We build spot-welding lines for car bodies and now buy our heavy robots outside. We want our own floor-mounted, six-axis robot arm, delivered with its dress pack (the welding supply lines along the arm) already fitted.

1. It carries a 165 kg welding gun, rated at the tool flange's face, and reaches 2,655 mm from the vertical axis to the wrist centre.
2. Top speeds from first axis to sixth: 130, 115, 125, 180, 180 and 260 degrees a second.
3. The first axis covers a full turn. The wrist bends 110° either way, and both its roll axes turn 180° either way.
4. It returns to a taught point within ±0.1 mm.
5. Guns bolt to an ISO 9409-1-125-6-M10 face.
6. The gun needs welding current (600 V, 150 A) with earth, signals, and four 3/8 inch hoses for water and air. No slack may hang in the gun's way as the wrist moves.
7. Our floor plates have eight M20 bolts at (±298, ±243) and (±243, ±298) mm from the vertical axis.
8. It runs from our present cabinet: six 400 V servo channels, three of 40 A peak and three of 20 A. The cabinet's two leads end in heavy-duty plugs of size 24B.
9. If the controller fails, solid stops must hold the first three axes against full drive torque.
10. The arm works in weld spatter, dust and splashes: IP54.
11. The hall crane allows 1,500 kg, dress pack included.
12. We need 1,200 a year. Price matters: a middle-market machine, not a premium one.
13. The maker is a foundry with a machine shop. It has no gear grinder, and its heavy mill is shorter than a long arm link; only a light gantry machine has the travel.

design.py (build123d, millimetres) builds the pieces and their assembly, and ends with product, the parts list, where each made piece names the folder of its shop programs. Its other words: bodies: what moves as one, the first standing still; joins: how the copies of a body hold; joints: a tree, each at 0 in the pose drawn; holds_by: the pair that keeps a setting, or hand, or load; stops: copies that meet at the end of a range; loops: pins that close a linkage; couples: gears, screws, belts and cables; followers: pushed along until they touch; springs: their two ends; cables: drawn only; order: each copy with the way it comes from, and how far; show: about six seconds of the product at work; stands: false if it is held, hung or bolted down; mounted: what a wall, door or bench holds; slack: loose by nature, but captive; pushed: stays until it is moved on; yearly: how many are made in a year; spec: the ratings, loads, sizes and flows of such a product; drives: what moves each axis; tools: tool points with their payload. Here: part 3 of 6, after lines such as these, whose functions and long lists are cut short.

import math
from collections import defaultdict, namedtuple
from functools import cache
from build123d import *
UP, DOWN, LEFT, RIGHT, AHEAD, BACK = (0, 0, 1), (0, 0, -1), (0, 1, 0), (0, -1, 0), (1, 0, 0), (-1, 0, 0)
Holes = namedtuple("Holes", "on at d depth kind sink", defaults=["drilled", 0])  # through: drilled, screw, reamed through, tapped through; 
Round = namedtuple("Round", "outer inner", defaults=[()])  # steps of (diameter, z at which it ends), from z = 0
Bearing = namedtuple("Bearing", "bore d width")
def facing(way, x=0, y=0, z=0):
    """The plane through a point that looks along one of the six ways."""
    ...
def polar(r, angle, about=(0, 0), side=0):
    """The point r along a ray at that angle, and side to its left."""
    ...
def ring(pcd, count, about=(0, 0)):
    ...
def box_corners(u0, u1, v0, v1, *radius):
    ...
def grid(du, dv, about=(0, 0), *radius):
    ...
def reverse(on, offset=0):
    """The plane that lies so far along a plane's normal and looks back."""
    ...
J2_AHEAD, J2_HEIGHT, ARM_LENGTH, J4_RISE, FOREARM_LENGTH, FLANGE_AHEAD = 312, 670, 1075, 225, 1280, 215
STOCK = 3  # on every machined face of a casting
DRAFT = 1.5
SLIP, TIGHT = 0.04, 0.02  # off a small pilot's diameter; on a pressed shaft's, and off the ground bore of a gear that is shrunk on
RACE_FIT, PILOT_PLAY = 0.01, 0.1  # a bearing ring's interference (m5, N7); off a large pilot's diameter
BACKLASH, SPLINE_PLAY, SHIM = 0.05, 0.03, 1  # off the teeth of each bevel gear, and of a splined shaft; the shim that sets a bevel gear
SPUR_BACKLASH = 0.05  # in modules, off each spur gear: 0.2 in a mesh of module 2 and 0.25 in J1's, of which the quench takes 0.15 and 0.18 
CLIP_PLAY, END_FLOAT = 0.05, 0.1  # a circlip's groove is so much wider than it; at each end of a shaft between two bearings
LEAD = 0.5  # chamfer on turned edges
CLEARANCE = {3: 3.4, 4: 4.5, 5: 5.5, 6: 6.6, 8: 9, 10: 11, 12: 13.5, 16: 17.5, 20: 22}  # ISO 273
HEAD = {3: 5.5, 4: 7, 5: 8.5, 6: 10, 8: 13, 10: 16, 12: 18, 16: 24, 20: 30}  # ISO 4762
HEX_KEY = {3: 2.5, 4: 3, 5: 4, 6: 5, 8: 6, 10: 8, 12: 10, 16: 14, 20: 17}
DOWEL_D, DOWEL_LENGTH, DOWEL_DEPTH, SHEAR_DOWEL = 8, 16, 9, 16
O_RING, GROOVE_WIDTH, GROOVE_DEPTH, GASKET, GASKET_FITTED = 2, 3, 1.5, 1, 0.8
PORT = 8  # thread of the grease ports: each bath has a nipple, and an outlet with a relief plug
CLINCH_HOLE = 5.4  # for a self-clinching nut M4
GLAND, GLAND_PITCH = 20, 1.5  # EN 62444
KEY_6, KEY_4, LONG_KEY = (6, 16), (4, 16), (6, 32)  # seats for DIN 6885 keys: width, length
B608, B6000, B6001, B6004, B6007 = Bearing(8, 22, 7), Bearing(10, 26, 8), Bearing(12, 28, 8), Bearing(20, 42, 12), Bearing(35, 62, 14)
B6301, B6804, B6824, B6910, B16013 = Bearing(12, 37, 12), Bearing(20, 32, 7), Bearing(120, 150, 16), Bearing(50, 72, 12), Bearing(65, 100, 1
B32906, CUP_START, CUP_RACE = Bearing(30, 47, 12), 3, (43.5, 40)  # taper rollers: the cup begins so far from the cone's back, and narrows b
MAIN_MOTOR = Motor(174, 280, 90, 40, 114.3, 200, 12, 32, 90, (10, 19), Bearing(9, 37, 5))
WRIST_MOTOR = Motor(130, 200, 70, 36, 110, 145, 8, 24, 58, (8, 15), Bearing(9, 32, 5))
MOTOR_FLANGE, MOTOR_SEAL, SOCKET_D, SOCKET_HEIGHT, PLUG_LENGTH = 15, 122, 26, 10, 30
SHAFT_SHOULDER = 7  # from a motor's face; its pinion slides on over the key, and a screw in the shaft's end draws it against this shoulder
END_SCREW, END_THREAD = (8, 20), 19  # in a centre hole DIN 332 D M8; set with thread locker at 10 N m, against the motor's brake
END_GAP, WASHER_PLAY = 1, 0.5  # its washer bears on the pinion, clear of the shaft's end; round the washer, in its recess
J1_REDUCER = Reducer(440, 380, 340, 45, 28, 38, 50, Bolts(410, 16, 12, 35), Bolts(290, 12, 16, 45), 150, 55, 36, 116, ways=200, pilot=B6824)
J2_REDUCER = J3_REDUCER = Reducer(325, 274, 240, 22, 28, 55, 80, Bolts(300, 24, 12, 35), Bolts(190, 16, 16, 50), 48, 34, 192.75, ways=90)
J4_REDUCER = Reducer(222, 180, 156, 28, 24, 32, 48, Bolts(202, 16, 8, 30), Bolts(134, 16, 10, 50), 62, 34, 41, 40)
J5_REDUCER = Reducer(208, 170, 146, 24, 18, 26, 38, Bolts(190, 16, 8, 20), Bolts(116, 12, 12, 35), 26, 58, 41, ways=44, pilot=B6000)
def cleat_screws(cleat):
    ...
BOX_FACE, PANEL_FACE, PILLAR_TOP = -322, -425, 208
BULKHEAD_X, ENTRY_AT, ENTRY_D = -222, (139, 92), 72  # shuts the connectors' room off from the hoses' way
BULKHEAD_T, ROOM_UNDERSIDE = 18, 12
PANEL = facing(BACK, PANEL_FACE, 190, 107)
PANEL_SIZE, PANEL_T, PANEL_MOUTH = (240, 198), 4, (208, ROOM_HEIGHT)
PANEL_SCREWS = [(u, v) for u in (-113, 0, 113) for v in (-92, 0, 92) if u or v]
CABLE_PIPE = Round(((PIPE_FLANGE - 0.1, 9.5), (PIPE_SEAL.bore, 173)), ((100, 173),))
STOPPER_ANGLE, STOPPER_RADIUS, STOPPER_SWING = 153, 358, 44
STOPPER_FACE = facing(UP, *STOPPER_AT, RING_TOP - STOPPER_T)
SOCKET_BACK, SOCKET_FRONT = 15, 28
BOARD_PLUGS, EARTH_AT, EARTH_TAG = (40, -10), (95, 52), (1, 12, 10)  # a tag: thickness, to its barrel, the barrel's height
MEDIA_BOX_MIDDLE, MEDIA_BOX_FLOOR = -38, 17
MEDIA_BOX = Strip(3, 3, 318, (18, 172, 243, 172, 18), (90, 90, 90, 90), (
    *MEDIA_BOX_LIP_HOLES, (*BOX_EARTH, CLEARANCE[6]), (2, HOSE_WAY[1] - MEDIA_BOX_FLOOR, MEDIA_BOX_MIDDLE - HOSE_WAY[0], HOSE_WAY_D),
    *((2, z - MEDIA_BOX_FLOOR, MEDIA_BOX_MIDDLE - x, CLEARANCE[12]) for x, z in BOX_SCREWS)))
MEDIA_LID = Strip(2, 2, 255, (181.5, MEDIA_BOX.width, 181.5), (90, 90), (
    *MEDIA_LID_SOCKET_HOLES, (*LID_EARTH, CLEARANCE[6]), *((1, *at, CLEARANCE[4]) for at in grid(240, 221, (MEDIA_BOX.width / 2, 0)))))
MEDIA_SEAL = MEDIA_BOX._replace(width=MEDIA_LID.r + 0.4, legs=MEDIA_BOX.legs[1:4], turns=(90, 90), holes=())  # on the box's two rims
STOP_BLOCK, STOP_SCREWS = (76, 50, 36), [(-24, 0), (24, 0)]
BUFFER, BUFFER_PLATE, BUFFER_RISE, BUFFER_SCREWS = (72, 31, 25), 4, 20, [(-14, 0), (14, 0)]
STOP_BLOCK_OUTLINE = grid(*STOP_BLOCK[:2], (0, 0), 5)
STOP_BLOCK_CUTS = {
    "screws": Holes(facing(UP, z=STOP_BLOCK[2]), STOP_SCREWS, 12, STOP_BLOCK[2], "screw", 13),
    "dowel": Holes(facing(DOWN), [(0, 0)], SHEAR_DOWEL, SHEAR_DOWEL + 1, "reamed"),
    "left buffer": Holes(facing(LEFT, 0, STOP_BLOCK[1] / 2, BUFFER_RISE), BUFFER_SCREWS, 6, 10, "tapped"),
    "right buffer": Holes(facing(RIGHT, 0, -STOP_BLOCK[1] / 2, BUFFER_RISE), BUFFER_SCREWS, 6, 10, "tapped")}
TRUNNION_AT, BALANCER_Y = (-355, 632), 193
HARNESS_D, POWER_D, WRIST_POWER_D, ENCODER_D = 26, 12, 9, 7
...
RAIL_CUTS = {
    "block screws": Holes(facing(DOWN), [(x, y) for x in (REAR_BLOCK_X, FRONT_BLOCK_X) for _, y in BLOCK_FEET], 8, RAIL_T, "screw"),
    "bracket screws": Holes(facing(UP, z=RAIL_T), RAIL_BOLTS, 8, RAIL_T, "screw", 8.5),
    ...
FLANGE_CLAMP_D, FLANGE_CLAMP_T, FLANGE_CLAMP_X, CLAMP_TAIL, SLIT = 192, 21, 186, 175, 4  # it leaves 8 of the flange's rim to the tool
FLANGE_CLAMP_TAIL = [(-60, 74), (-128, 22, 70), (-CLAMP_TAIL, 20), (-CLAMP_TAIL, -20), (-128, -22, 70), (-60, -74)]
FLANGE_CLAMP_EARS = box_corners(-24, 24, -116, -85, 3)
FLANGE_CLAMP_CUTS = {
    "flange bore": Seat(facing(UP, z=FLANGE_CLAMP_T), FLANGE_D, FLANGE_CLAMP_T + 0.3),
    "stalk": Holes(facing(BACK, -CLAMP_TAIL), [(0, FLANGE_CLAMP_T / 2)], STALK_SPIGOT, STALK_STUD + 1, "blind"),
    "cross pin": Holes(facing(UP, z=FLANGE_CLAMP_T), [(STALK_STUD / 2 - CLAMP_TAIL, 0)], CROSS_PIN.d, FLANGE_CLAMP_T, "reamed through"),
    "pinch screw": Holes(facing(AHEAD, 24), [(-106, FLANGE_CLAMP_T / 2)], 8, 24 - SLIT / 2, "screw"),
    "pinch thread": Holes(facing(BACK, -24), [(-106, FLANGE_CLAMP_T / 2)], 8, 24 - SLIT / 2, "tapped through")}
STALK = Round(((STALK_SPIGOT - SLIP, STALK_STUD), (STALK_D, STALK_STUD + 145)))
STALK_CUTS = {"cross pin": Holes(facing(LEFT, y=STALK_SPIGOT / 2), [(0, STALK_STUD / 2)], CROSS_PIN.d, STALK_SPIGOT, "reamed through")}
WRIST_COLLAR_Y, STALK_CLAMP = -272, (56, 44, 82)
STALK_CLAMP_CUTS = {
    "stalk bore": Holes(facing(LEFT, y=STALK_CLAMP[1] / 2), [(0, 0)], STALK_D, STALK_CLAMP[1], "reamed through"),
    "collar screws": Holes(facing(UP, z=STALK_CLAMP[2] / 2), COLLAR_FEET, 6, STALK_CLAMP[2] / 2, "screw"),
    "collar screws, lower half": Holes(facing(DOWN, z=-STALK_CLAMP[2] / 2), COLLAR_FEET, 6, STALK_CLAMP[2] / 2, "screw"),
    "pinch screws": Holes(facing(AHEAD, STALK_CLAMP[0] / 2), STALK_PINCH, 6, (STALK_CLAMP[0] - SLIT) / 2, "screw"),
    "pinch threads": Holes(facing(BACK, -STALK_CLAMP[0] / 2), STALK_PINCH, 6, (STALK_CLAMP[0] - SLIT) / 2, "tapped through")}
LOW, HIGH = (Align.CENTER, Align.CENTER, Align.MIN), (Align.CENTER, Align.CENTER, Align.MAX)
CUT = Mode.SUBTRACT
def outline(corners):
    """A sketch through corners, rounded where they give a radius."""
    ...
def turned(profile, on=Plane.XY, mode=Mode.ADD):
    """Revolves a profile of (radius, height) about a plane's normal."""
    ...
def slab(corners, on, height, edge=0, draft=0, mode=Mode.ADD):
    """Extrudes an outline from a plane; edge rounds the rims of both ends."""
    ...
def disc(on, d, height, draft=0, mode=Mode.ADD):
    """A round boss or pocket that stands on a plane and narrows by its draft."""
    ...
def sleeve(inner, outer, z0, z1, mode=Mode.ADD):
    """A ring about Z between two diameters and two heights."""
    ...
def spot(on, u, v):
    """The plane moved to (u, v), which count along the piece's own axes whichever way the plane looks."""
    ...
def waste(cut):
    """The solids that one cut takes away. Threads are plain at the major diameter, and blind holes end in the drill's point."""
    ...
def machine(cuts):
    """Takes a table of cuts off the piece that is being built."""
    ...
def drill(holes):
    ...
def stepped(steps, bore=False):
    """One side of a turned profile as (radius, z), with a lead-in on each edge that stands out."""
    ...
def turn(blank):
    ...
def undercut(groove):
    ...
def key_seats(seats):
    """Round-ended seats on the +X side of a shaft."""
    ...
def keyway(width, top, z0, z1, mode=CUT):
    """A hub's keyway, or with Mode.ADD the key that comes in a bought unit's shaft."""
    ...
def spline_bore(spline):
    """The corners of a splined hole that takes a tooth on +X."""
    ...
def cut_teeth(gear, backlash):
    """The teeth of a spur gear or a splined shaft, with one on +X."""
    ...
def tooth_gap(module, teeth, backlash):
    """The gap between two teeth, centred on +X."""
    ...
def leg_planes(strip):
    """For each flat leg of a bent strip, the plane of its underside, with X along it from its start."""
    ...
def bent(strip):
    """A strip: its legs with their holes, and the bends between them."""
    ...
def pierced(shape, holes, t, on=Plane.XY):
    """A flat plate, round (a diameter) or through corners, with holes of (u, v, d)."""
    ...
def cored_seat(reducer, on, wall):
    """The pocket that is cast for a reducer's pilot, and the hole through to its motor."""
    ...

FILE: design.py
def make_piston():
    with BuildPart() as piston:
        turn(PISTON)
        machine(PISTON_CUTS)
    return piston.part


def make_balancer_rod():
    with BuildPart() as rod:
        Cylinder(ROD_D / 2, ROD_LENGTH, align=LOW)
        machine(ROD_CUTS)
    return rod.part


def rod_eye_outline():
    with BuildSketch() as eye:
        Circle(EYE_D / 2)
        add(outline(box_corners(-EYE_REACH, 0, -EYE_SHANK / 2, EYE_SHANK / 2)))
        fillet(eye.vertices().group_by(Axis.X)[1], 15)
    return eye.sketch


def make_rod_eye():
    with BuildPart() as eye:
        extrude(rod_eye_outline(), EYE_WIDTH / 2, both=True)
        machine(EYE_CUTS)
    return eye.part


@cache
def make_trunnion_pin():
    with BuildPart() as pin:
        turn(TRUNNION_PIN)
    return pin.part

def make_crank_pin():
    with BuildPart() as pin:
        turn(CRANK_PIN)
    return pin.part


@cache
def make_stop_block():
    with BuildPart() as block:
        slab(STOP_BLOCK_OUTLINE, Plane.XY, STOP_BLOCK[2])
        machine(STOP_BLOCK_CUTS)
    return block.part


# ================================================================ lower arm
def arm_section(z, back, front, right, left, wall=0):
    """The arm is widest at its parting. Its right side falls away in two facets, its left has round corners."""
    facet, lean = 0.3 * (ARM_PARTING - right), (left - ARM_PARTING) * math.tan(math.radians(DRAFT))
    if wall:
        knee = min(ARM_PARTING + 30, left - 70)
        corners = [(back + facet + wall, right + 1.1 * wall, 12), (front - facet - wall, right + 1.1 * wall, 12), (front - wall, knee),
                   (front - wall - lean, left - wall, 44), (back + wall + lean, left - wall, 20), (back + wall, knee)]
    else:
        corners = [(back + facet, right), (front - facet, right), (front, ARM_PARTING), (front - lean, left, 11), (back + lean, left, 11), (back, ARM_PARTING)]
    return facing(UP, z=z) * outline(corners)


@cache
def lower_arm_skin():
    """The arm's outside: a waisted beam between the shoulder hub and the elbow head."""
    with BuildPart() as arm:
        loft([arm_section(*row) for row in ARM_ROWS])
        turned(ARM_HUB, facing(LEFT))
        turned(ARM_HEAD, facing(LEFT, z=ARM_LENGTH))
        slab(STOP_LUG, facing(RIGHT, y=HUB_INSIDE + 32), 32 + STOCK)
        disc(J3_STOP_FACE.offset(-12), 97, 12 + STOCK, 2)
        for on in ARM_WINDOWS:
            disc(on.offset(-36), WINDOW_COVER_D + 12, 36, 8)
        for x, z in STANDOFFS:
            disc(facing(LEFT, x, STANDOFF_FACE - 20, z), 30, 20, 8)
        turned(HUB_DISH, facing(LEFT), CUT)
        turned(HUB_SOCKET, facing(LEFT), CUT)
        turned(HEAD_DISH, facing(LEFT, z=ARM_LENGTH), CUT)
        turned(HEAD_SOCKET, facing(LEFT, z=ARM_LENGTH), CUT)
    return arm.part


@cache
def lower_arm_room():
    """The hollow of the beam, with its two windows and the harness's two ways."""
    with BuildPart() as room:
        loft([arm_section(*row, ARM_WALL) for row in HOLLOW_ROWS])
        turned([(0, 0), (176, 0), (182, 230), (232, 345), (0, 345)], facing(LEFT), CUT)
        disc(facing(LEFT, z=ARM_LENGTH), 300, HEAD_OUTSIDE, mode=CUT)
        disc(reverse(J3_STOP_FACE), 80, 36, mode=CUT)
        for x, z in STANDOFFS:
            disc(facing(RIGHT, x, STANDOFF_FACE, z), 34, 32, mode=CUT)
        for on in ARM_WINDOWS:
            disc(on.offset(-56), WINDOW_D, 60)
        for start, end in (HARNESS_IN, HARNESS_OUT):
            disc(Plane(start, z_dir=Vector(end) - Vector(start)), HARNESS_HOLE, math.dist(start, end))
    return room.part


@cache
def crank_ears():
    with BuildPart() as ears:
        for y in (EAR_OUTSIDE, EAR_OUTSIDE - EAR_T - EAR_GAP):
            slab(EAR, facing(RIGHT, y=y), EAR_T)
        disc(facing(LEFT), 352, ARM_OUTSIDE, mode=CUT)
    return ears.part


@cache
def lower_arm_casting():
    with BuildPart() as arm:
        add(lower_arm_skin())
        add(crank_ears())
        add(lower_arm_room(), mode=CUT)
    return arm.part


def make_lower_arm():
    with BuildPart() as arm:
        add(lower_arm_casting())
        machine(ARM_CUTS)
    return arm.part


def make_head_cover():
    with BuildPart() as cover:
        pierced(HEAD_COVER_D, [(*at, CLEARANCE[6]) for at in HEAD_COVER_SCREWS], COVER_SHEET)
    return cover.part


@cache
def make_window_cover():
    with BuildPart() as cover:
        pierced(WINDOW_COVER_D, [(*at, CLEARANCE[6]) for at in WINDOW_SCREWS], COVER_SHEET)
    return cover.part


# ================================================================ elbow and forearm
@cache
def elbow_housing_casting():
    with BuildPart() as elbow:
        slab(GEARBOX, facing(AHEAD, GEARBOX_BACK + 2), GEARBOX_FRONT - GEARBOX_BACK - 4, edge=6)
        disc(reverse(FOREARM_FACE, STOCK), ROOT_FLANGE_D + 4, 12)
        for on in WRIST_MOTOR_FACES.values():
            slab(grid(WRIST_MOTOR.flats, WRIST_MOTOR.flats, (0, 0), 20), reverse(on, STOCK), 14)
        slab(grid(92, 116, (TOP_PAD_X, 0), 10), facing(UP, z=TOP_PAD_Z - 20), 20 + STOCK)
        for x, y in EYE_BOSSES:
            disc(facing(UP, x, y, GEARBOX_TOP - 10), EYE_BOSS_D, EYE_BOSS_TOP - GEARBOX_TOP + 10, 3)
        slab(ELBOW_WEB, facing(RIGHT, y=WEB_SIDES[1]), WEB_SIDES[1] - WEB_SIDES[0], edge=5)
        turned(ELBOW_HUB, J3_FACE)
        slab(J3_HORN, facing(RIGHT, y=193), 53, edge=2)
        slab(APRON, facing(RIGHT, y=WEB_SIDES[0] + 10), WEB_SIDES[0] + 6 - JUNCTION_FACE)
        for y in APRON_RIBS:
            slab(APRON_RIB, facing(RIGHT, y=y), 14)
        slab(JUNCTION, facing(RIGHT, y=JUNCTION_LEFT), JUNCTION_LEFT - JUNCTION_FACE + STOCK)
        slab(JUNCTION_ROOM, facing(RIGHT, y=JUNCTION_LEFT - JUNCTION_FLOOR), 90, mode=CUT)
        disc(facing(RIGHT, JUNCTION_INLET[0], JUNCTION_LEFT, JUNCTION_INLET[1]), INLET_D, 12, mode=CUT)
        cored_seat(J3_REDUCER, J3_FACE, J3_SEAT - J3_MOTOR_FACE.origin.Y)
        room = GEARBOX_FRONT - GEARBOX_BACK - 2 * GEARBOX_WALL - 7  # the gear room
        disc(facing(AHEAD, GEARBOX_BACK + GEARBOX_WALL, 0, J4_RISE), FOREARM_PILOT - 8, 100, mode=CUT)
        for on, pinion in zip(WRIST_MOTOR_FACES.values(), (J4_PINION, J5_PINION, J6_PINION)):
            disc(reverse(on, STOCK), WRIST_MOTOR.pilot - 10, GEARBOX_WALL + STOCK, mode=CUT)
            disc(reverse(on, -GEARBOX_WALL), max(pinion.blank.outer[-1][0], 94) + 10, room, mode=CUT)
        slab(grid(232, 130, (-8, 173), 24), facing(AHEAD, GEARBOX_BACK + GEARBOX_WALL), room, mode=CUT)
    return elbow.part


def make_elbow_housing():
    with BuildPart() as elbow:
        add(elbow_housing_casting())
        machine(ELBOW_CUTS)
    return elbow.part


@cache
def forearm_casting():
    with BuildPart() as forearm:
        turned(FOREARM, facing(AHEAD))
        for angle in LUG_ANGLES:
            slab([(*polar(r, angle, side=side), *rounded) for r, side, *rounded in ((104, -18), (142, -9, 6), (142, 9, 6), (104, 18))], facing(AHEAD, LUG_FACE), LUG_T)
        for on in FOREARM_PORTS.values():
            disc(on.offset(-30), 28, 30, 6)
        for x in FOREARM_PADS:
            slab(grid(40, 78, (x, 0), 16), facing(UP, z=FOREARM_PAD_TOP - 28), 28, draft=8)
    return forearm.part


def make_forearm():
    with BuildPart() as forearm:
        add(forearm_casting())
        machine(FOREARM_CUTS)
    return forearm.part


def make_bearing_retainer():
    with BuildPart() as retainer:
        pierced(RETAINER.d, [(0, 0, RETAINER.bore), *((*at, CLEARANCE[6]) for at in RETAINER_SCREWS)], RETAINER.width)
    return retainer.part


@cache
def make_spur_gear(gear):
    """A tooth and the keyway lie on +X."""
    with BuildPart() as wheel:
        turn(gear.blank)
        cut_teeth(gear, SPUR_BACKLASH * gear.module)
        if gear.keyway:
            keyway(*gear.keyway, 0, gear.blank.outer[-1][1])
    return wheel.part


def make_j4_wheel():
    with BuildPart() as wheel:
        add(make_spur_gear(J4_WHEEL))
        undercut(J4_WHEEL_GROOVE)
    return wheel.part


def make_centre_gear():
    with BuildPart() as wheel:
        add(make_spur_gear(CENTRE_GEAR))
        machine(CENTRE_GEAR_CUTS)
    return wheel.part


def pitch_cone(gear):
    """Its half angle, the distance from its apex to the heel, and the toe's share of that distance."""
    distance = gear.module * math.hypot(gear.teeth, gear.mate) / 2
    return math.degrees(math.atan2(gear.teeth, gear.mate)), distance, 1 - gear.face / distance


def bevel_blank(gear):
    cone, distance, toe = pitch_cone(gear)

    def on_cone(share, height):
        return polar(share * distance, 90 - cone, side=-share * height * gear.module)

    inner, heel = on_cone(toe, -1.5), on_cone(1, -2.5 if gear.keyway else -1.4)
    front, web = max(gear.front, inner[1]), max(heel[1], gear.front + 6)
    return [*dict.fromkeys([(gear.bore / 2, front), (inner[0], front), inner, on_cone(toe, 1), on_cone(1, 1), heel, (heel[0], web),
                            (gear.hub / 2, web), (gear.hub / 2, gear.back), (gear.bore / 2, gear.back)])]


@cache
def make_bevel_gear(gear):
    """Teeth on a cone whose apex is the origin; the hub lies toward +Z."""
    cone, distance, toe = pitch_cone(gear)
    cos, sin = polar(1, cone)
    sections = [Plane((0, 0, share * distance / cos), x_dir=(cos, 0, -sin), z_dir=(sin, 0, cos)) * tooth_gap(share * gear.module, gear.teeth / cos, share * BACKLASH)
                for share in (toe - 0.05, 1.05)]
    with BuildPart() as gap:
        loft(sections, ruled=True)
    with BuildPart() as wheel:
        turned(bevel_blank(gear))
        with PolarLocations(0, gear.teeth, start_angle=180 / gear.teeth):
            add(gap.part, mode=CUT)
        if gear.keyway:
            keyway(*gear.keyway, 0, gear.back)
    return wheel.part


def pinion_shank(shaft):
    """The outside and the bore of the pinion's shaft, from the pinion's back and from the end of the needles' race."""
    return [(shaft.outer[0][0] / 2, BEVEL_PINION.back), *stepped(shaft.outer)[2:]], stepped(shaft.inner, True)[2:]


def make_pinion_shaft():
    outside, bore = pinion_shank(PINION_SHAFT)
    with BuildPart() as shaft:
        add(make_bevel_gear(BEVEL_PINION))
        turned(outside + bore[::-1])
        cut_teeth(J5_SPLINE, SPLINE_PLAY)
    return shaft.part


def make_shaft(blank, seats=(), splines=()):
    with BuildPart() as shaft:
        turn(blank)
        key_seats(seats)
        for spline in splines:
            cut_teeth(spline, SPLINE_PLAY)
    return shaft.part


def make_drive_tube(blank, seats, mouth=0):
    """Drawn tube, ground down at its seats; mouth is the lead-in of its bore."""
    with BuildPart() as tube:
        start = 0
        for d, end in blank.outer:
            sleeve(blank.inner[0][0], d, start, end)
            start = end
        chamfer(tube.faces().sort_by(Axis.Z)[0].outer_wire().edges(), 0.3)
        if mouth:
            chamfer(tube.faces().sort_by(Axis.Z)[0].inner_wires()[0].edges(), mouth)
        key_seats(seats)
    return tube.part


def make_spline_sleeve(blank, spline):
    with BuildPart() as part:
        turn(blank)
        slab(spline_bore(spline), Plane.XY, blank.outer[-1][1], mode=CUT)
    return part.part


def make_steady_bush():
    with BuildPart() as bush:
        turn(STEADY_BUSH)
    return bush.part


@cache
def make_steady_collar():
    with BuildPart() as collar:
        turn(STEADY_COLLAR)
    return collar.part


# ================================================================ wrist
@cache
def wrist_body_casting():
    with BuildPart() as body:
        turned(WRIST_NECK, facing(AHEAD))
        slab([(-175, 56), (-140, WRIST_LEFT - 1), (0, WRIST_LEFT - 1), (0, 56)], facing(UP, z=-60), 120, mode=CUT)  # room for the fork
        turned(WRIST_HUB, J5_FACE)
        disc(WRIST_BODY_CUTS["grease inlet"].on.offset(-12), 24, 12, 8)
        turned(NECK_ROOM, facing(AHEAD), CUT)
        turned(BEVEL_ROOM, J5_FACE, CUT)
    return body.part


def make_wrist_body():
    with BuildPart() as body:
        add(wrist_body_casting())
        machine(WRIST_BODY_CUTS)
    return body.part


def make_bearing_sleeve():
    with BuildPart() as spacer:
        turn(BEARING_SLEEVE)
    return spacer.part


def make_cup_spacer():
    with BuildPart() as spacer:
        turn(CUP_SPACER)
    return spacer.part


def make_mitre_sleeve():
    with BuildPart() as spacer:
        turn(MITRE_SLEEVE)
    return spacer.part


def make_input_plate():
    with BuildPart() as plate:
        turn(INPUT_PLATE)
        undercut(INPUT_PLATE_GROOVE)
        machine(INPUT_PLATE_CUTS)
    return plate.part


@cache
def tilting_housing_casting():
    with BuildPart() as housing:
        turned(TILTING_DRUM, facing(AHEAD))
        slab(FORK, facing(RIGHT, y=FORK_OUTSIDE + STOCK), FORK_OUTSIDE + STOCK - FORK_INSIDE, edge=2)
        slab(CHEEK_LUG, facing(RIGHT, y=-40), -40 - CHEEK_FACE + STOCK)
        turned(J6_GEAR_ROOM, facing(AHEAD), CUT)
        slab(FORK_ROOM, facing(LEFT, y=FORK_FLOOR + STOCK), 60, mode=CUT)
        slab(IDLER_WINDOW, facing(LEFT, y=44), 20, mode=CUT)
        disc(facing(RIGHT, y=FORK_INSIDE), 114, FORK_INSIDE - FORK_BOSS + STOCK)
        disc(facing(LEFT), B16013.d - 2 * STOCK, FORK_FLOOR + STOCK + 2, mode=CUT)
    return housing.part


def make_tilting_housing():
    with BuildPart() as housing:
        add(tilting_housing_casting())
        machine(TILTING_CUTS)
    return housing.part


@cache
def wrist_cheek_casting():
    with BuildPart() as cheek:
        turned(CHEEK_DISC, J5_FACE)
        slab(CHEEK_TAIL, facing(RIGHT, y=CHEEK_FACE + STOCK), CHEEK_TAIL_T + STOCK, draft=2 * DRAFT)
        turned(CHEEK_SOCKET, J5_FACE, CUT)
    return cheek.part


def make_wrist_cheek():
    with BuildPart() as cheek:
        add(wrist_cheek_casting())
        machine(CHEEK_CUTS)
    return cheek.part


def make_side_cover():
    with BuildPart() as cover:
        slab(SIDE_COVER, Plane.XY, SIDE_COVER_T)
        chamfer(cover.faces().sort_by(Axis.Z)[-1].edges(), SIDE_COVER_EDGE)
        machine(SIDE_COVER_CUTS)
    return cover.part


def make_gasket(rim, room, screws, d=5, dowels=()):
    with BuildPart() as gasket:
        pierced(rim, [*((*at, CLEARANCE[d]) for at in screws), *((*at, CLEARANCE[DOWEL_D]) for at in dowels)], GASKET)
        slab(room, Plane.XY, GASKET, mode=CUT)
    return gasket.part


def make_side_gasket():
    return make_gasket(SIDE_COVER, FORK_ROOM, SIDE_COVER_SCREWS, dowels=SIDE_COVER_DOWELS)


def make_panel_gasket():
    return make_gasket(grid(*PANEL_SIZE, (0, 0), 5), grid(*PANEL_MOUTH, (0, 0), 3), PANEL_SCREWS, 6)


def make_idler_block():
    with BuildPart() as block:
        slab(grid(*IDLER_BLOCK[2:]), facing(AHEAD, IDLER_BLOCK[0]), IDLER_BLOCK[1] - IDLER_BLOCK[0])
        machine(IDLER_BLOCK_CUTS)
    return block.part


def make_tool_flange():
    with BuildPart() as flange:
        turn(TOOL_FLANGE)
        machine(TOOL_FLANGE_CUTS)
    return flange.part


# ================================================================ dress pack
def holder_cuts(holder, saddle):
    ears = [(0, side * holder.ears / 2) for side in (-1, 1)]
    if not saddle:
        return {"ears": Holes(facing(UP, z=HOLDER_EAR), ears, 6, HOLDER_EAR, "screw")}
    return {"ears": Holes(facing(DOWN), ears, 6, HOLDER_EAR, "tapped through"),
            "foot": Holes(facing(UP, z=holder.foot), [(side * holder.feet / 2, 0) for side in (-1, 1)], 6, 14, "tapped")}


@cache
def holder_casting(holder, saddle):
    """Half a ring about X, standing on its joint face. The saddle has the foot; a collar's bore is a ball seat."""
    r, half = holder.d / 2, holder.width / 2
    with BuildPart() as shell:
        turned([(0, -half), (r - 5, -half), (r, 8 - half, 6), (r, half - 8, 6), (r - 5, half), (0, half)], facing(AHEAD))
        slab(grid(holder.width - 0.5, 2 * holder.d), Plane.XY, holder.d, draft=2, mode=Mode.INTERSECT)
        slab(grid(HOLDER_EAR_WIDTH, holder.ears + 16, (0, 0), 7), Plane.XY, HOLDER_EAR, draft=3)
        if saddle:
            slab(grid(holder.width - 1, HOLDER_FOOT_WIDTH, (0, 0), 6), Plane.XY, holder.foot, draft=2)
        if holder.ball:
            Sphere(holder.bore / 2, rotation=(0, 90, 0), mode=CUT)
        else:
            Cylinder(holder.bore / 2, holder.width, rotation=(0, 90, 0), mode=CUT)
    return shell.part


@cache
def make_holder_half(holder, saddle):
    with BuildPart() as shell:
        add(holder_casting(holder, saddle))
        machine(holder_cuts(holder, saddle))
    return shell.part


@cache
def make_conduit_ring(d, length, rim, bore=CONDUIT_D / 2 - 1, flare=1.5):
    """A barrel round the conduit. The waist of a rubber one sits in a corrugation."""
    with BuildPart() as barrel:
        with BuildSketch(Plane.XZ):
            with BuildLine():
                ThreePointArc((rim, -length / 2), (d / 2, 0), (rim, length / 2))
                Polyline((rim, length / 2), (bore + flare, length / 2), (bore, 0), (bore + flare, -length / 2), (rim, -length / 2))
            make_face()
        revolve(axis=Axis.Z)
    return barrel.part


def make_ball_sleeve():
    return make_conduit_ring(*SLEEVE, math.sqrt(SLEEVE[0] ** 2 - SLEEVE[1] ** 2) / 2)


def make_guide_sleeve():
    """The ball of the retractor's front collar, which the conduit slides through."""
    return make_conduit_ring(*GUIDE_SLEEVE)


def make_protector_ring():
    return make_conduit_ring(*PROTECTOR, CONDUIT_D / 2 + 5)


@cache
def make_standoff():
    with BuildPart() as standoff:
        turn(STANDOFF)
    return standoff.part


@cache
def make_clamp_plate():
    with BuildPart() as plate:
        pierced(CLAMP_PLATE, CLAMP_PLATE_HOLES, PLATE_T)
    return plate.part


def make_tail_plate():
    with BuildPart() as plate:
        pierced(TAIL_PLATE, TAIL_PLATE_HOLES, PLATE_T)
    return plate.part


def make_connector_tray():
    with BuildPart() as plate:
        pierced(TRAY, TRAY_HOLES, PLATE_T)
    return plate.part


def make_junction_cover():
    with BuildPart() as cover:
        pierced(JUNCTION, [(*at, CLEARANCE[5]) for at in JUNCTION_SCREWS], JUNCTION_COVER_T)
        machine(JUNCTION_COVER_CUTS)
    return cover.part

def make_rail_bracket():
    with BuildPart() as bracket:
        slab(grid(*RAIL_BRACKET[:2], BRACKET_MIDDLE), facing(UP, z=-RAIL_RISE), RAIL_BRACKET[2])
        machine(RAIL_BRACKET_CUTS)
        seat = Rot(0, RAIL_LEAN, 0)
        split(bisect_by=Plane(seat).offset(-BEARER_T), keep=Keep.BOTTOM)
        add([seat * hole for hole in waste(RAIL_SEAT_CUTS["rail screws"])], mode=CUT)
    return bracket.part


def make_rail_bearer():
    with BuildPart() as bearer:
        slab(box_corners(*BEARER_ENDS, *(BRACKET_MIDDLE[1] + side * RAIL_BRACKET[1] / 2 for side in (-1, 1))), facing(UP, z=-BEARER_T), BEARER_T)
        machine(BEARER_CUTS)
    return bearer.part


def make_outrigger():
    with BuildPart() as outrigger:
        bent(OUTRIGGER)
    return outrigger.part


@cache
def make_rail_shell():
    with BuildPart() as shell:
        bent(RAIL_SHELL)
    return shell.part


def make_rail_plate():
    with BuildPart() as plate:
        slab(box_corners(*RAIL_ENDS, -RAIL_WIDTH / 2, RAIL_WIDTH / 2), Plane.XY, RAIL_T)
        machine(RAIL_CUTS)
    return plate.part


def make_front_block():
    with BuildPart() as block:
        slab(BLOCK_SECTION, facing(AHEAD, -BLOCK_LENGTH / 2), BLOCK_LENGTH)
        machine(FRONT_BLOCK_CUTS)
    return block.part


def make_rear_block():
    with BuildPart() as block:
        slab(BLOCK_SECTION, facing(AHEAD, -REAR_BLOCK_LENGTH / 2), REAR_BLOCK_LENGTH)
        machine(REAR_BLOCK_CUTS)
    return block.part


CARRIAGE_SECTION = [(y, max(z, CARRIAGE_LIFT), *radius) for y, z, *radius in BLOCK_SECTION]


def make_carriage():
    with BuildPart() as carriage:
        slab(CARRIAGE_SECTION, facing(AHEAD, -BLOCK_LENGTH / 2), BLOCK_LENGTH)
        machine(CARRIAGE_CUTS)
    return carriage.part


def flange_clamp_outline():
    with BuildSketch() as clamp:
        Circle(FLANGE_CLAMP_D / 2)
        add(outline(FLANGE_CLAMP_TAIL))
        add(outline(FLANGE_CLAMP_EARS))
        fillet([v for v in clamp.vertices() if v.Y < 0 and abs(v.X) < 30 and abs(Vector(v).length - FLANGE_CLAMP_D / 2) < 0.01], 7)
    return clamp.sketch


def make_flange_clamp():
    with BuildPart() as clamp:
        extrude(flange_clamp_outline(), FLANGE_CLAMP_T)
        slab(box_corners(-SLIT / 2, SLIT / 2, -FLANGE_CLAMP_D, 0), Plane.XY, FLANGE_CLAMP_T, mode=CUT)
        machine(FLANGE_CLAMP_CUTS)
    return clamp.part


def make_stalk():
    with BuildPart() as stalk:
        turn(STALK)
        machine(STALK_CUTS)
    return stalk.part


def make_stalk_clamp():
    with BuildPart() as clamp:
        Box(*STALK_CLAMP)
        Box(SLIT, STALK_CLAMP[1], STALK_CLAMP[2] / 2, align=HIGH, mode=CUT)
        machine(STALK_CLAMP_CUTS)
    return clamp.part


# ================================================================ bought: servo motors, their inside
# The mounting face is z = 0 and the shaft points to +Z.
def motor_levels(motor):
    """From the front: the two bearings' front faces, the stator's ends and the brake's ends."""
    rear = -round(0.68 * motor.length)
    return (-10, rear), (-40, rear + 12), (rear - 24, 10 - motor.length)


def motor_bearing(motor):
    return Bearing(motor.shaft_d + 8, 2 * motor.shaft_d + 16, 16)


def motor_sockets(motor):
    """The mouths of the power and the encoder socket."""
    return (facing(AHEAD, motor.flats / 2 + SOCKET_HEIGHT, 0, 18 - motor.length),
            facing(AHEAD, motor.cap_d / 2 + SOCKET_HEIGHT, 0, -motor.length - motor.cap / 2))


def centre_hole(motor):
    return Holes(facing(UP, z=motor.shaft), [(0, 0)], END_SCREW[0], END_THREAD, "tapped")


def socket_boss(mouth):
    disc(reverse(mouth), SOCKET_D, SOCKET_HEIGHT + 3)
    disc(reverse(mouth), GLAND, 9, mode=CUT)


@cache
def make_motor_housing(motor):
    (front, rear), _, _ = motor_levels(motor)
    bearing, room, shaft = motor_bearing(motor), motor.flats / 2 - 8, motor_bearing(motor).bore / 2 + 0.5
    seat, lip = bearing.d / 2, bearing.d / 2 - 5
    with BuildPart() as housing:
        with BuildSketch():
            RegularPolygon(motor.flats / 2, 8, major_radius=False, rotation=22.5)
        extrude(amount=-motor.length)
        chamfer(housing.faces().sort_by(Axis.Z)[0].edges(), 3)
        slab(grid(motor.flats, motor.flats, (0, 0), 20), facing(DOWN), MOTOR_FLANGE)
        turn(Round(((motor.pilot - SLIP, 5),)))
        drill(Holes(facing(DOWN, z=-MOTOR_FLANGE), ring(motor.pcd, 4), motor.screw, MOTOR_FLANGE, "screw"))
        turned([(0, 5), (shaft, 5), (shaft, front + 1), (lip, front + 1), (lip, front), (seat, front), (seat, front - 20), (room, front - 20), (room, rear + 2), (seat, rear + 2),
                (seat, rear - bearing.width), (lip, rear - bearing.width), (lip, rear - 24), (room, rear - 24), (room, 8 - motor.length), (8, 8 - motor.length),
                (8, -motor.length), (0, -motor.length)], mode=CUT)
        socket_boss(motor_sockets(motor)[0])
    return housing.part


@cache
def make_motor_stator(motor):
    _, (top, bottom), _ = motor_levels(motor)
    outer, bore = motor.flats - 16, 0.55 * motor.flats
    with BuildPart() as stator:
        sleeve(bore, outer, bottom + 10, top - 10)
        sleeve(bore + 8, outer - 14, bottom, top)  # the windings' heads
    return stator.part


@cache
def make_motor_rotor(motor):
    (front, rear), (top, bottom), (brake, _) = motor_levels(motor)
    bearing = motor_bearing(motor)
    with BuildPart() as rotor:
        sleeve(0, motor.shaft_d + TIGHT, front, motor.shaft)
        chamfer(rotor.faces().sort_by(Axis.Z)[-1].edges(), 1)
        sleeve(0, bearing.bore - TIGHT, brake - 12, SHAFT_SHOULDER)
        sleeve(0, bearing.bore + 8, rear + 0.05, front - bearing.width - 0.05)
        sleeve(0, 0.55 * motor.flats - 2, bottom + 10, top - 10)  # the magnets
        sleeve(0, 0.6 * motor.flats, brake - 11, brake - 6)  # the brake disc
        sleeve(0, 12, -motor.length - 16, brake)
        sleeve(0, motor.cap_d - 24, -motor.length - 16, -motor.length - 14)  # the encoder's code disc
        keyway(motor.key[0] - SLIP, motor.key[1], motor.shaft / 3, motor.shaft - 4, Mode.ADD)
        drill(centre_hole(motor))
    return rotor.part


@cache
def make_motor_bearing(motor):
    size = motor_bearing(motor)
    with BuildPart() as bearing:
        sleeve(size.bore, size.d - TIGHT, -size.width, 0)
    return bearing.part


@cache
def make_motor_brake(motor):
    _, _, (top, bottom) = motor_levels(motor)
    with BuildPart() as brake:
        sleeve(motor_bearing(motor).bore + 6, 0.76 * motor.flats, bottom, top)
        sleeve(0, 0.6 * motor.flats + 3, top - 11.3, top - 5.7, CUT)
    return brake.part


@cache
def make_motor_encoder(motor):
    with BuildPart() as encoder:
        turned([(0, 0), (motor.cap_d / 2, 0), (motor.cap_d / 2, motor.cap, 6), (0, motor.cap)], facing(DOWN, z=-motor.length))
        sleeve(0, motor.cap_d - 12, 4 - motor.length - motor.cap, -motor.length, CUT)
        sleeve(0, motor.cap_d - 12, -motor.length - 21, -motor.length - 19)  # the sensor board
        socket_boss(motor_sockets(motor)[1])
    return encoder.part


# ================================================================ bought: cycloidal reducers, their inside
# The case's mounting face is z = 0 and the carrier looks to +Z.
def level(reducer, tenths):
    """A height inside the case, in tenths of its length from the back."""
    return tenths * (reducer.back + reducer.front) / 10 - reducer.back


def crank_circle(reducer):
    """The diameter on which crankshafts and posts stand, and the room across them."""
    journal = reducer.carrier - 10
    return (journal + reducer.input_d) / 2, (journal - reducer.input_d) / 2


def case_holes(reducer):
    bolts = reducer.case_bolts
    return Holes(facing(UP, z=reducer.flange), ring(bolts.pcd, bolts.count), bolts.d, reducer.flange, "screw", bolts.d + 1)


def carrier_holes(reducer):
    bolts = reducer.out_bolts
    return Holes(facing(UP, z=reducer.out), ring(bolts.pcd, bolts.count), bolts.d, 1.5 * bolts.d + 3)


def dowel_hole(reducer, part):
    on, bolts = {"case": (facing(DOWN), reducer.case_bolts), "carrier": (facing(UP, z=reducer.out), reducer.out_bolts)}[part]
    return Holes(on, [(bolts.pcd / 2, 0)], DOWEL_D, DOWEL_LENGTH / 2)


def make_reducer_case(reducer):
    with BuildPart() as case:
        with Locations((0, 0, -reducer.back)):
            Cylinder((reducer.body - PILOT_PLAY) / 2, reducer.back + reducer.front, align=LOW)
        chamfer(case.edges().filter_by(GeomType.CIRCLE), 1)
        sleeve(0, reducer.d, 0, reducer.flange)
        sleeve(0, reducer.carrier + 10, -reducer.back, reducer.front, CUT)
        sleeve(reducer.carrier + 4, reducer.carrier + 10, level(reducer, 3.4), level(reducer, 6.9))  # the ring of pins
        sleeve(reducer.body - 3.2, reducer.body, -9.4, -6.6, CUT)  # the O-ring's groove
        drill(case_holes(reducer))
        drill(dowel_hole(reducer, "case"))
    return case.part


def abutments(size):
    """The diameters of the shoulders that touch a bearing's inner ring only, and its outer ring only."""
    land = (size.d - size.bore) / 4
    return size.bore + land, size.d - land


def make_reducer_carrier(reducer):
    circle, room = crank_circle(reducer)
    with BuildPart() as carrier:
        sleeve(0, reducer.carrier - PILOT_PLAY, level(reducer, 1.2), reducer.out)
        chamfer(carrier.faces().sort_by(Axis.Z)[-1].edges(), 1)
        sleeve(reducer.carrier - 10 - TIGHT, reducer.carrier, level(reducer, 1.8) - 0.02, level(reducer, 8.5) + 0.02, CUT)
        sleeve(0, reducer.carrier, level(reducer, 3.4), level(reducer, 6.9), CUT)
        with Locations((0, 0, level(reducer, 1.2))):
            with PolarLocations(circle / 2, 3):
                Cylinder(0.3 * room, level(reducer, 7) - level(reducer, 1.2), align=LOW)  # the posts; one backs the dowel
            with PolarLocations(circle / 2, 3, start_angle=60):
                Cylinder(0.18 * room, level(reducer, 8) - level(reducer, 1.2), align=LOW, mode=CUT)
        sleeve(0, reducer.input_d + (3 if reducer.pilot else SLIP), -reducer.back, level(reducer, 8.6), CUT)
        if reducer.pilot:
            floor = level(reducer, 8.6) + reducer.pilot.width
            sleeve(0, reducer.pilot.d, 0, floor, CUT)
            sleeve(0, abutments(reducer.pilot)[1], 0, floor + 1, CUT)
        if reducer.hollow:
            sleeve(0, reducer.hollow, 0, reducer.out, CUT)
        if reducer.ways:
            drill(Holes(facing(UP, z=reducer.out), ring(reducer.ways, 2), PORT, reducer.out + reducer.back))
        drill(carrier_holes(reducer))
        drill(dowel_hole(reducer, "carrier"))
    return carrier.part


def make_reducer_input(reducer):
    """The input gear: a hollow hub (J1), a keyed socket (J2, J3, J4) or a keyed stub (J5, J6)."""
    end = level(reducer, 8.4)
    with BuildPart() as gear:
        sleeve(0, reducer.input_d, -reducer.stub, end)
        if reducer.pilot:
            sleeve(0, abutments(reducer.pilot)[0], end, level(reducer, 8.6) - END_FLOAT)
            sleeve(0, reducer.pilot.bore - TIGHT, end, level(reducer, 8.6) + reducer.pilot.width)
            chamfer(gear.faces().sort_by(Axis.Z)[-1].edges(), LEAD)
        else:
            sleeve(0, reducer.input_d + 4, level(reducer, 3.4) + 0.1, level(reducer, 6.9) - 0.1)
        if reducer == J1_REDUCER:
            sleeve(0, CENTRE_GEAR.blank.inner[-1][0], -reducer.stub, reducer.out, CUT)
            drill(Holes(facing(DOWN, z=-reducer.stub), CENTRE_GEAR_CUTS["screws"].at, 6, 15))
        elif reducer == J4_REDUCER:
            sleeve(0, J4_TUBE.outer[-1][0] + SLIP, -reducer.stub, end, CUT)
            keyway(*J4_WHEEL.keyway, -reducer.stub, end)
        elif reducer in (J2_REDUCER, J3_REDUCER):
            sleeve(0, MAIN_MOTOR.shaft_d + SLIP, -reducer.stub, end, CUT)
            keyway(*J1_PINION.keyway, -reducer.stub, end)
        elif reducer == J5_REDUCER:
            sleeve(B6004.bore + RACE_FIT, reducer.input_d, -reducer.stub, BEVEL_WHEEL.back - BEVEL_WHEEL.front + SHIM + B6004.width - reducer.stub, CUT)
            key_seats([WHEEL_KEY])
        else:
            seat, shoulder = J6_GEAR.blank.outer[-1][1], DRUM_FLOOR - J6_FACE.origin.X
            sleeve(0, abutments(B6000)[0], shoulder, 0)
            sleeve(0, B6000.bore + RACE_FIT, shoulder - B6000.width, 0)
            sleeve(20 + TIGHT, reducer.input_d, -reducer.stub, seat - reducer.stub, CUT)
            keyway(6 - SLIP, 12.5, 1 - reducer.stub, seat - 1 - reducer.stub, Mode.ADD)
    return gear.part


@cache
def make_reducer_crank(reducer):
    circle, room = crank_circle(reducer)
    with BuildPart() as crank:
        sleeve(0, circle - reducer.input_d - 1, level(reducer, 0.2), level(reducer, 1))  # its planet gear
        sleeve(0, 0.36 * room, level(reducer, 1), level(reducer, 8))
        sleeve(0, 0.54 * room, level(reducer, 3.5), level(reducer, 6.8))  # the eccentrics with their rollers
    return crank.part


@cache
def make_reducer_disc(reducer):
    circle, room = crank_circle(reducer)
    with BuildPart() as wheel:
        holes = [(*polar(circle / 2, 60 * k), 0.54 * room if k % 2 else 0.6 * room + 6) for k in range(6)]
        pierced(reducer.carrier + 2, [(0, 0, reducer.input_d + 8), *holes], level(reducer, 1.6) - level(reducer, 0))
    return wheel.part


def main_bearing(reducer):
    return Bearing(reducer.carrier - 10, reducer.carrier + 10, level(reducer, 1.6) - level(reducer, 0))


def lip_seal(reducer):
    """Drawn free: its lip is smaller than the carrier that it runs on."""
    return Bearing(reducer.carrier - 1.5, reducer.carrier + 10, level(reducer, 1) - level(reducer, 0))


# ================================================================ bought: small parts
@cache
def make_ring(size, over=0, under=0):
    """A bush, seal, needle cage or one-piece bearing, so much over its seat's size and under its shaft's."""
    with BuildPart() as part:
        sleeve(size.bore - under, size.d + over, 0, size.width)
    return part.part


def ball_track(size, play=0, mode=Mode.ADD):
    with Locations((0, 0, size.width / 2)):
        Torus((size.bore + size.d) / 4, min(0.15 * (size.d - size.bore), size.width / 3) + play, mode=mode)


@cache
def make_inner_ring(size):
    with BuildPart() as race:
        sleeve(size.bore, size.bore + 0.32 * (size.d - size.bore), 0, size.width)
        ball_track(size, SLIP / 2, CUT)
    return race.part


@cache
def make_outer_ring(size):
    """With its seals and its row of balls, which is drawn as one ring."""
    land = 0.32 * (size.d - size.bore)
    with BuildPart() as race:
        sleeve(size.bore + land + SLIP, size.d, 0, size.width)
        sleeve(0, size.d - land, 0.7, size.width - 0.7, CUT)
        ball_track(size)
    return race.part


@cache
def make_cone(size):
    """With its row of taper rollers, which is drawn as one ring."""
    wide, narrow = ((d - SLIP) / 2 for d in CUP_RACE)
    with BuildPart() as cone:
        turned([(size.bore / 2, 0), (narrow, 0), (narrow, CUP_START), (wide, CUP_START), (narrow, size.width), (size.bore / 2, size.width)])
    return cone.part


@cache
def make_cup(size):
    with BuildPart() as cup:
        turned([(CUP_RACE[0] / 2, CUP_START), (size.d / 2, CUP_START), (size.d / 2, size.width), (CUP_RACE[1] / 2, size.width)])
    return cup.part


@cache
def make_o_ring(mean_d, cord=O_RING):
    with BuildPart() as part:
        Torus(mean_d / 2, cord / 2)
    return part.part


@cache
def make_spring(spring, length):
    return make_ring(Bearing(spring.d - 2 * spring.wire, spring.d, length))  # the coils' envelope


@cache
def make_screw(d, length):
    with BuildPart() as screw:
        turned([(0, -length), (d / 2 - 0.5, -length), (d / 2, 0.5 - length), (d / 2, 0), (HEAD[d] / 2, 0), (HEAD[d] / 2, 0.9 * d), (HEAD[d] / 2 - 0.1 * d, d), (0, d)])
        with BuildSketch(facing(UP, z=d)):
            RegularPolygon(HEX_KEY[d] / 2, 6, major_radius=False)
        extrude(amount=-0.55 * d, mode=CUT)
    return screw.part


@cache
def make_pin(d, length):
    with BuildPart() as pin:
        turn(Round(((d, length),)))
    return pin.part


def make_stud():
    with BuildPart() as stud:
        Cylinder(10, 60, align=HIGH)
        chamfer(stud.edges().filter_by(GeomType.CIRCLE), 0.6)
    return stud.part


@cache
def make_key(width, length, square=False):
    """Form A fills its seat; form B has square ends, and bears over its whole length."""
    with BuildPart() as key:
        with BuildSketch(facing(AHEAD)):
            Rectangle(width, length - width) if square else SlotOverall(length, width, rotation=90)
        extrude(amount=width)
    return key.part


def hexagon(flats, z0, z1):
    with BuildSketch(facing(UP, z=z0)) as nut:
        RegularPolygon(flats / 2, 6, major_radius=False)
    extrude(nut.sketch, z1 - z0)


@cache
def make_grease_nipple():
    with BuildPart() as nipple:
        turned([(0, -6), (PORT / 2, -6), (PORT / 2, 3), (2.4, 5), (3.2, 7), (2, 9), (0, 9)])
        hexagon(10, 0, 3)
    return nipple.part


@cache
def make_vent_plug(d):
    with BuildPart() as plug:
        turned([(0, -6), (d / 2, -6), (d / 2, 4), (d / 2 + 1, 4), (d / 2 + 1, 7, 1), (0, 7)])
        hexagon(d + 3, 0, 4)
    return plug.part


@cache
def make_buffer():
    """A polyurethane pad, cast on a steel plate."""
    with BuildPart() as buffer:
        slab(grid(*BUFFER[:2], (0, 0), 3), Plane.XY, BUFFER[2])
        fillet(buffer.faces().sort_by(Axis.Z)[-1].edges(), 1.5)
        drill(Holes(facing(UP, z=BUFFER[2]), BUFFER_SCREWS, 6, BUFFER[2], "screw", BUFFER[2] - BUFFER_PLATE))
    return buffer.part


@cache
def make_junction_socket():
    with BuildPart() as socket:
        turned([(0, -OUTLET_BACK), (8, -OUTLET_BACK), (8, -6), (GLAND / 2, -6), (GLAND / 2, 0), (11.5, 0), (11.5, OUTLET_HEIGHT), (0, OUTLET_HEIGHT)])
        hexagon(24, 0, 4)
        sleeve(0, GLAND, OUTLET_HEIGHT - 9, OUTLET_HEIGHT, CUT)
    return socket.part


def make_cleat(cleat):
    """A split block with a rubber lining; the lines run along its X."""
    with BuildPart() as block:
        pierced(box_corners(-cleat.width / 2, cleat.width / 2, 0, cleat.height, 2), cleat.holes, CLEAT_T, facing(AHEAD, -CLEAT_T / 2))
        drill(Holes(facing(UP, z=cleat.height), cleat_screws(cleat), 6, cleat.height, "screw", cleat.height - CLEAT_GRIP))
    return block.part


def make_entry_seal():
    holes = [(*HARNESS_IN_ENTRY, HARNESS_D), *((*at, LEAD_D[which]) for (_, which), (at, _) in TURRET_LEADS.items())]
    with BuildPart() as seal:
        pierced(ENTRY_D + 4, holes, BULKHEAD_T)
        pierced(ENTRY_D + 10, holes, 4, facing(UP, z=-4))
    return seal.part


@cache
def make_bell_mouth():
    r = CABLE_PIPE.inner[0][0] / 2
    with BuildPart() as mouth:
        turned([(r - 3, -12, 1), (r + 0.3, -12), (r + 0.3, 0), (r + 6, 0), (r + 6, 6, 2), (r - 3, 6, 6)])
    return mouth.part


@cache
def make_media_seal():
    with BuildPart() as seal:
        bent(MEDIA_SEAL)
    return seal.part


@cache
def make_clip(size, mouth=8):
    """A retaining ring, open toward +X."""
    with BuildPart() as clip:
        sleeve(size.bore, size.d, 0, size.width)
        keyway(mouth, size.d, 0, size.width)
    return clip.part


@cache
def make_nut(d, flats, height):
    with BuildPart() as nut:
        hexagon(flats, 0, height)
        sleeve(0, d, 0, height, CUT)
    return nut.part


@cache
def make_round_plug():
    # A keyed circular plug and its coupling nut, drawn as one screwed piece
    with BuildPart() as plug:
        turned([(0, -6), (GLAND / 2, -6), (GLAND / 2, 0), (14, 0), (14, 12), (11, 13), (11, 24), (8, PLUG_LENGTH), (0, PLUG_LENGTH)])
    return plug.part


@cache
def make_panel_unit(size, inside=SOCKET_BACK, outside=SOCKET_FRONT):
    """A heavy-duty socket or the battery case: a body through the panel, and a flange on it."""
    with BuildPart() as unit:
        pierced(grid(*size.flange, (0, 0), 4), [(*at, CLEARANCE[4]) for at in grid(*size.screws)], 5)
        slab(grid(*size.body, (0, 0), 4), facing(UP, z=-inside), inside + outside)
    return unit.part


def make_weld_socket():
    """The welding current's disconnect, mated, on its foot."""
    with BuildPart() as unit:
        slab(grid(44, 70, (0, 0), 5), Plane.XY, 30)
        turned([(0, -40), (22, -40), (30, -24), (30, 30), (37, 30), (37, 62), (32, 64), (32, 90), (36, 92), (36, 128, 6), (0, 128)], facing(AHEAD, z=46))
        drill(Holes(facing(DOWN), UNIT_FEET, 6, 15))
    return unit.part


def make_signal_box():
    with BuildPart() as unit:
        slab(grid(110, 76, (0, 0), 8), Plane.XY, 84, edge=3)
        drill(Holes(facing(DOWN), UNIT_FEET, 6, 15))
    return unit.part


def make_weld_plug():
    """An elbow plug; its cable comes in along -X at the origin."""
    with BuildPart() as plug:
        turned([(0, 34), (29, 34, 8), (29, -40), (25, -62), (38, -66), (38, -78), (22, -82), (22, -108), (0, -108)], facing(UP, 80))
        turned([(0, 0), (12, 0), (24, 45), (24, 70), (0, 70)], facing(AHEAD))
    return plug.part


def make_signal_plug():
    with BuildPart() as plug:
        slab([(22, 14, 4), (82, 14, 8), (104, -68, 3), (40, -68, 3)], facing(RIGHT, y=20), 40, edge=2)
        disc(facing(AHEAD), 24, 36)
    return plug.part


@cache
def make_hose_fitting():
    with BuildPart() as fitting:
        turned([(0, 10), (9, 10, 4), (9, -14), (12, -14), (12, -26), (8, -26), (8, -40), (0, -40)], facing(UP, 24))
        disc(facing(AHEAD), 16, 24)
    return fitting.part


def make_earth_lug():
    with BuildPart() as lug:
        disc(facing(AHEAD), 10, 20)
        pierced(20, [(0, 0, 8.4)], 3, facing(UP, 27, 0, -1.5))
    return lug.part


@cache
def make_earth_tag(d):
    t, reach, height = EARTH_TAG
    with BuildPart() as tag:
        pierced(box_corners(-d - 0.5, d + 0.5, -reach - d, d + 0.5, d), [(0, 0, d + 0.3)], t)
        disc(facing(UP, y=-reach), d + 2, height)
    return tag.part


@cache
def make_clinch_nut():
    with BuildPart() as nut:
        sleeve(4, CLINCH_HOLE, -0.9, 0)
        sleeve(4, 7.9, 0, 2)
    return nut.part


def make_grommet(hole, bore, t):
    r = hole / 2 + 0.5
    with BuildPart() as grommet:
        turned([(bore / 2, -2, 1.5), (r + 1.5, -2), (r + 1.5, 0), (r, 0), (r, t), (r + 4, t), (r + 4, t + 3, 1.5), (bore / 2, t + 3, 1.5)])
    return grommet.part


def make_can_plug():
    with BuildPart() as plug:
        r = CAN[0][0] + 0.6
        turned([(0, 0), (r, 0), (r, 12), (r - 3, 12), (r - 3, 3), (0, 3)])
    return plug.part


# ================================================================ where each copy stands, in the order of assembly
ROBOT = Rot(0, 0, -90)
SHOULDER = ROBOT * Pos(J2_AHEAD, 0, J2_HEIGHT)
ELBOW = SHOULDER * Pos(0, 0, ARM_LENGTH)
ROLL = ELBOW * Pos(0, 0, J4_RISE)
WRIST = ROLL * Pos(FOREARM_LENGTH, 0, 0)
STOPPER = ROBOT * STOPPER_FACE.location * Rot(0, 0, STOPPER_ANGLE)
BALANCER = ROBOT * Pos(TRUNNION_AT[0], BALANCER_Y, TRUNNION_AT[1]) * Rot(0, -BALANCER_SLOPE, 0)
RAIL_FOOT = ELBOW * Pos(RAIL_X, RAIL_Y, TOP_PAD_Z + RAIL_RISE)
RAIL = RAIL_FOOT * Rot(0, RAIL_LEAN, 0)
FLIP = Rot(180, 0, 0)

PLACES, BODIES, JOINS, PLACE_OF = defaultdict(list), defaultdict(list), [], {}


def at(frame, way, x=0, y=0, z=0, spin=0):
    return frame * facing(way, x, y, z).location * Rot(0, 0, spin)


def point(frame, x=0, y=0, z=0):
    return [round(v, 4) for v in (frame * Pos(x, y, z)).position]


def heading(frame, way=UP):
    return [round(v, 6) for v in (frame * Pos(*way)).position - frame.position]


def fit(piece, body, *places, pressed=()):
    """Gives a body copies of a piece, pressed into the copies named; returns their names."""
    names = []
    for place in places:
        PLACES[piece].append(place)
        names.append(f"{piece}-{len(PLACES[piece])}")
        PLACE_OF[names[-1]] = place
    BODIES[body] += names
    JOINS.extend([name, other, "press"] for name in names for other in pressed)
    return names


def put(names, way=UP, travel=120):
    """A step: the copies come from that side of their own axes."""
    return {"put": names, "from": heading(PLACE_OF[names[0]], way), "travel": travel}


def aside(name, first, steps, frame, way, travel, **more):
    """Two steps: a group is built on the bench, and then put in."""
    return [{"group": name, "steps": [{"put": first}, *steps]}, {"put": [f"@{name}"], "from": heading(frame, way), "travel": travel, **more}]


def singly(step):
    """Copies that stand round a neck go in one after the other."""
    return [{**step, "put": [name]} for name in step["put"]]


def screws(d, length, body, frame, spots):
    return put(fit(f"Screw M{d}x{length}", body, *[frame * Pos(*uv) for uv in spots]), UP, length + 5)


def mouths(frame, holes, rise=0):
    return [frame * spot(holes.on, *uv).offset(rise).location for uv in holes.at]


def screws_in(holes, length, body, frame, grip=0):
    """Screws for a cut's holes: in their counterbores, or through something so thick that lies on them."""
    return put(fit(f"Screw M{holes.d}x{length}", body, *mouths(frame, holes, grip - holes.sink)), UP, length + 5)


def dowel(holes, body, frame, into):
    """Two diameters long, and half of that in each piece."""
    return put(fit("Dowel" if holes.d == DOWEL_D else "Shear dowel", body, *mouths(frame, holes, -holes.d - 0.5), pressed=into), UP, 2 * holes.d)


def o_ring(groove, body, frame):
    return put(fit(f"O-ring {groove.d - O_RING}", body, frame * groove.on.offset(-GROOVE_DEPTH / 2).location), UP, 5)


def nipples(holes, body, frame):
    return put(fit("Grease nipple", body, *mouths(frame, holes)), UP, 12)


def outlets(holes, body, frame):
    return put(fit("Relief plug", body, *mouths(frame, holes)), UP, 12)


def key(seat, body, shaft):
    piece = "Long key" if (seat.width, seat.length) == LONG_KEY else f"Key {seat.width}"
    return put(fit(piece, body, PLACE_OF[shaft[0]] * Pos(seat.floor, 0, seat.z), pressed=shaft), AHEAD, 6)


def bearing(name, place, inner_body, shaft, outer_body, housing):
    return fit(f"Bearing {name} inner", inner_body, place, pressed=shaft) + fit(f"Bearing {name} outer", outer_body, place, pressed=housing)


def circlip(d, body, place, owner, way=UP):
    """Sprung into its groove in the copy named."""
    clip = fit(f"Circlip {d}", body, place)
    JOINS.append([*clip, *owner, "snap"])
    return put(clip, way, 10)


def in_mesh(wheel, pinion, angle):
    """How far a pinion is turned that stands at this angle from its wheel."""
    return angle + 180 + (180 + angle * wheel.teeth) / pinion.teeth


def reducer_parts(axis, reducer, place, case_body, carrier_body, input_body, spin=0):
    def height(tenths):
        return place * Pos(0, 0, level(reducer, tenths))

    return [*fit(f"{axis} reducer case", case_body, place),
            *fit(f"{axis} reducer bearing", case_body, height(1.8), height(6.9)),
            *fit(f"{axis} reducer seal", case_body, height(8.9)),
            *fit(f"{axis} reducer O-ring", case_body, place * Pos(0, 0, -8)),
            *fit(f"{axis} reducer carrier", carrier_body, place),
            *fit(f"{axis} reducer disc", carrier_body, height(3.5), height(5.2)),
            *(fit(f"{axis} reducer pilot bearing", carrier_body, height(8.6)) if reducer.pilot else ()),
            *fit(f"{axis} reducer crank", carrier_body, *[place * Pos(*uv) for uv in ring(crank_circle(reducer)[0], 3)]),
            *fit(f"{axis} reducer input", input_body, place * Rot(0, 0, spin))]


def reducer_steps(axis, reducer, parts, more=(), travel=120):
    """On the bench a dowel is pressed home in its case and in its carrier; then it is put in."""
    place, owners = PLACE_OF[parts[0]], {part: f"{axis} reducer {part}-1" for part in ("carrier", "case")}
    dowels = [put(fit("Dowel", body, *mouths(place, dowel_hole(reducer, part), -DOWEL_LENGTH / 2), pressed=[owner]), UP, DOWEL_LENGTH)
              for part, owner in owners.items() for body in BODIES if owner in BODIES[body]]
    return aside(f"{axis} reducer", parts, [*dowels, *more], place, UP, travel)


MOTORS = {}

def motor_steps(axis, size, motor, body, frame, cuts, sockets, spin=0, with_pinion=False, bearing_bodies=None):
    """A motor with its pinion, bolts and plugs. sockets: which way these look; spin: how the rotor stands."""
    place = frame * reverse(cuts[f"{axis} motor face"].on).location
    shell, shaft = place * Rot(0, 0, sockets), place * Rot(0, 0, spin)
    parts = [name for part in ("housing", "stator", "brake", "encoder") for name in fit(f"{size} motor {part}", body, shell)]
    for z, carrier in zip(motor_levels(motor)[0], bearing_bodies or (body, body)):
        parts += fit(f"{size} motor bearing", carrier, shell * Pos(0, 0, z))
    rotor = fit(f"{size} motor rotor", f"{axis} rotor", shaft)
    seat = motor.shaft + END_GAP
    stack = {f"{axis} pinion": SHAFT_SHOULDER, f"{size} pinion washer": seat, "Pinion screw, thread lock": seat + motor.washer.width} if with_pinion else {}
    pinion = [put(fit(piece, f"{axis} rotor", shaft * Pos(0, 0, z))) for piece, z in stack.items()]
    plugs = [shell * mouth.location for mouth in motor_sockets(motor)]
    MOTORS[axis] = {"place": place, "by": [parts[1], *rotor], "plugs": [ROBOT.inverse() * plug * Pos(0, 0, PLUG_LENGTH) for plug in plugs]}
    return [o_ring(cuts[f"{axis} motor groove"], body, frame),
            *aside(f"{axis} motor", parts + rotor, pinion, place, DOWN, 160),
            screws_in(cuts[f"{axis} motor bolts"], 30 if motor == MAIN_MOTOR else 25, body, frame, MOTOR_FLANGE),
            *(put(fit(kind, body, plug), UP, 15) for kind, plug in zip(("Motor plug", "Signal plug"), plugs))]


def stop_steps(place):
    block = fit("Stop block", "lower arm", place)
    buffers = [step for holes in (STOP_BLOCK_CUTS[f"{side} buffer"] for side in ("left", "right"))
               for step in (put(fit("Buffer", "lower arm", place * holes.on.location), UP, 15), screws_in(holes, 12, "lower arm", place, BUFFER_PLATE))]
    return [*aside(block[0].lower(), block, buffers, place, UP, 120), screws_in(STOP_BLOCK_CUTS["screws"], 40, "lower arm", place)]


HOLDERS = {}


def holder_steps(name, kind, holder, body, foot, grip, length, guide=False):
    """A conduit holder whose foot stands on a plane, screwed from behind through something so thick. A guide lets the conduit slide and swivel."""
    centre = HOLDERS[name] = foot * Pos(0, 0, holder.foot)
    insert = ("Guide sleeve", "guide sleeve") if guide else ("Ball sleeve", body)
    ball = [put(fit(*insert, at(centre, AHEAD)), LEFT, 70)] if holder.ball else []
    cap = fit(f"{kind} cap", body, centre)
    JOINS.extend([*cap, *step["put"], "clamp"] for step in ball if not guide)
    steps = [*ball, put(cap, UP, 70), screws_in(holder_cuts(holder, False)["ears"], 25, body, centre)]
    return [*aside(name, fit(f"{kind} saddle", body, centre * FLIP), steps, centre, UP, 8),
            screws_in(holder_cuts(holder, True)["foot"], length, body, centre * FLIP, grip)]


PANEL_PLACE = ROBOT * reverse(PANEL, PANEL_T + GASKET_FITTED).location
MEDIA_WALL = ROBOT * Plane((MEDIA_BOX_MIDDLE, BOX_FACE, MEDIA_BOX_FLOOR), x_dir=UP, z_dir=RIGHT).location
MEDIA_FRONT = at(ROBOT, LEFT, MEDIA_BOX_MIDDLE - MEDIA_LID.legs[1] / 2, BOX_FACE - MEDIA_BOX.legs[1] - 4 * MEDIA_BOX.t - MEDIA_LID.t, MEDIA_BOX_FLOOR + MEDIA_BOX.legs[2] / 2)
MEDIA_LID_PLACE = MEDIA_FRONT * leg_planes(MEDIA_LID)[1].location.inverse()


def media_sheet(piece, strip, place, earth, way, travel, more=()):
    """A bent sheet gets its nuts and its earth stud on the bench, and comes from that side of its own axes."""
    sheet, legs = fit(piece, "base", place), leg_planes(strip)
    nuts = [place * legs[leg].location * Pos(along, across, strip.t) for leg, along, across, d in strip.holes if d == CLINCH_HOLE]
    stud = place * legs[earth[0]].location * Pos(*earth[1:])
    return aside(piece.lower(), sheet, [
        put(fit("Clinch nut", "base", *nuts, pressed=sheet), UP, 10),
        screws(6, 16, "base", stud * FLIP, [(0, 0)]),
        put(fit("Bonding tag", "base", stud * Pos(0, 0, strip.t)), UP, 20),
        put(fit("Nut", "base", stud * Pos(0, 0, strip.t + EARTH_TAG[0])), UP, 20), *more], place, way, travel)
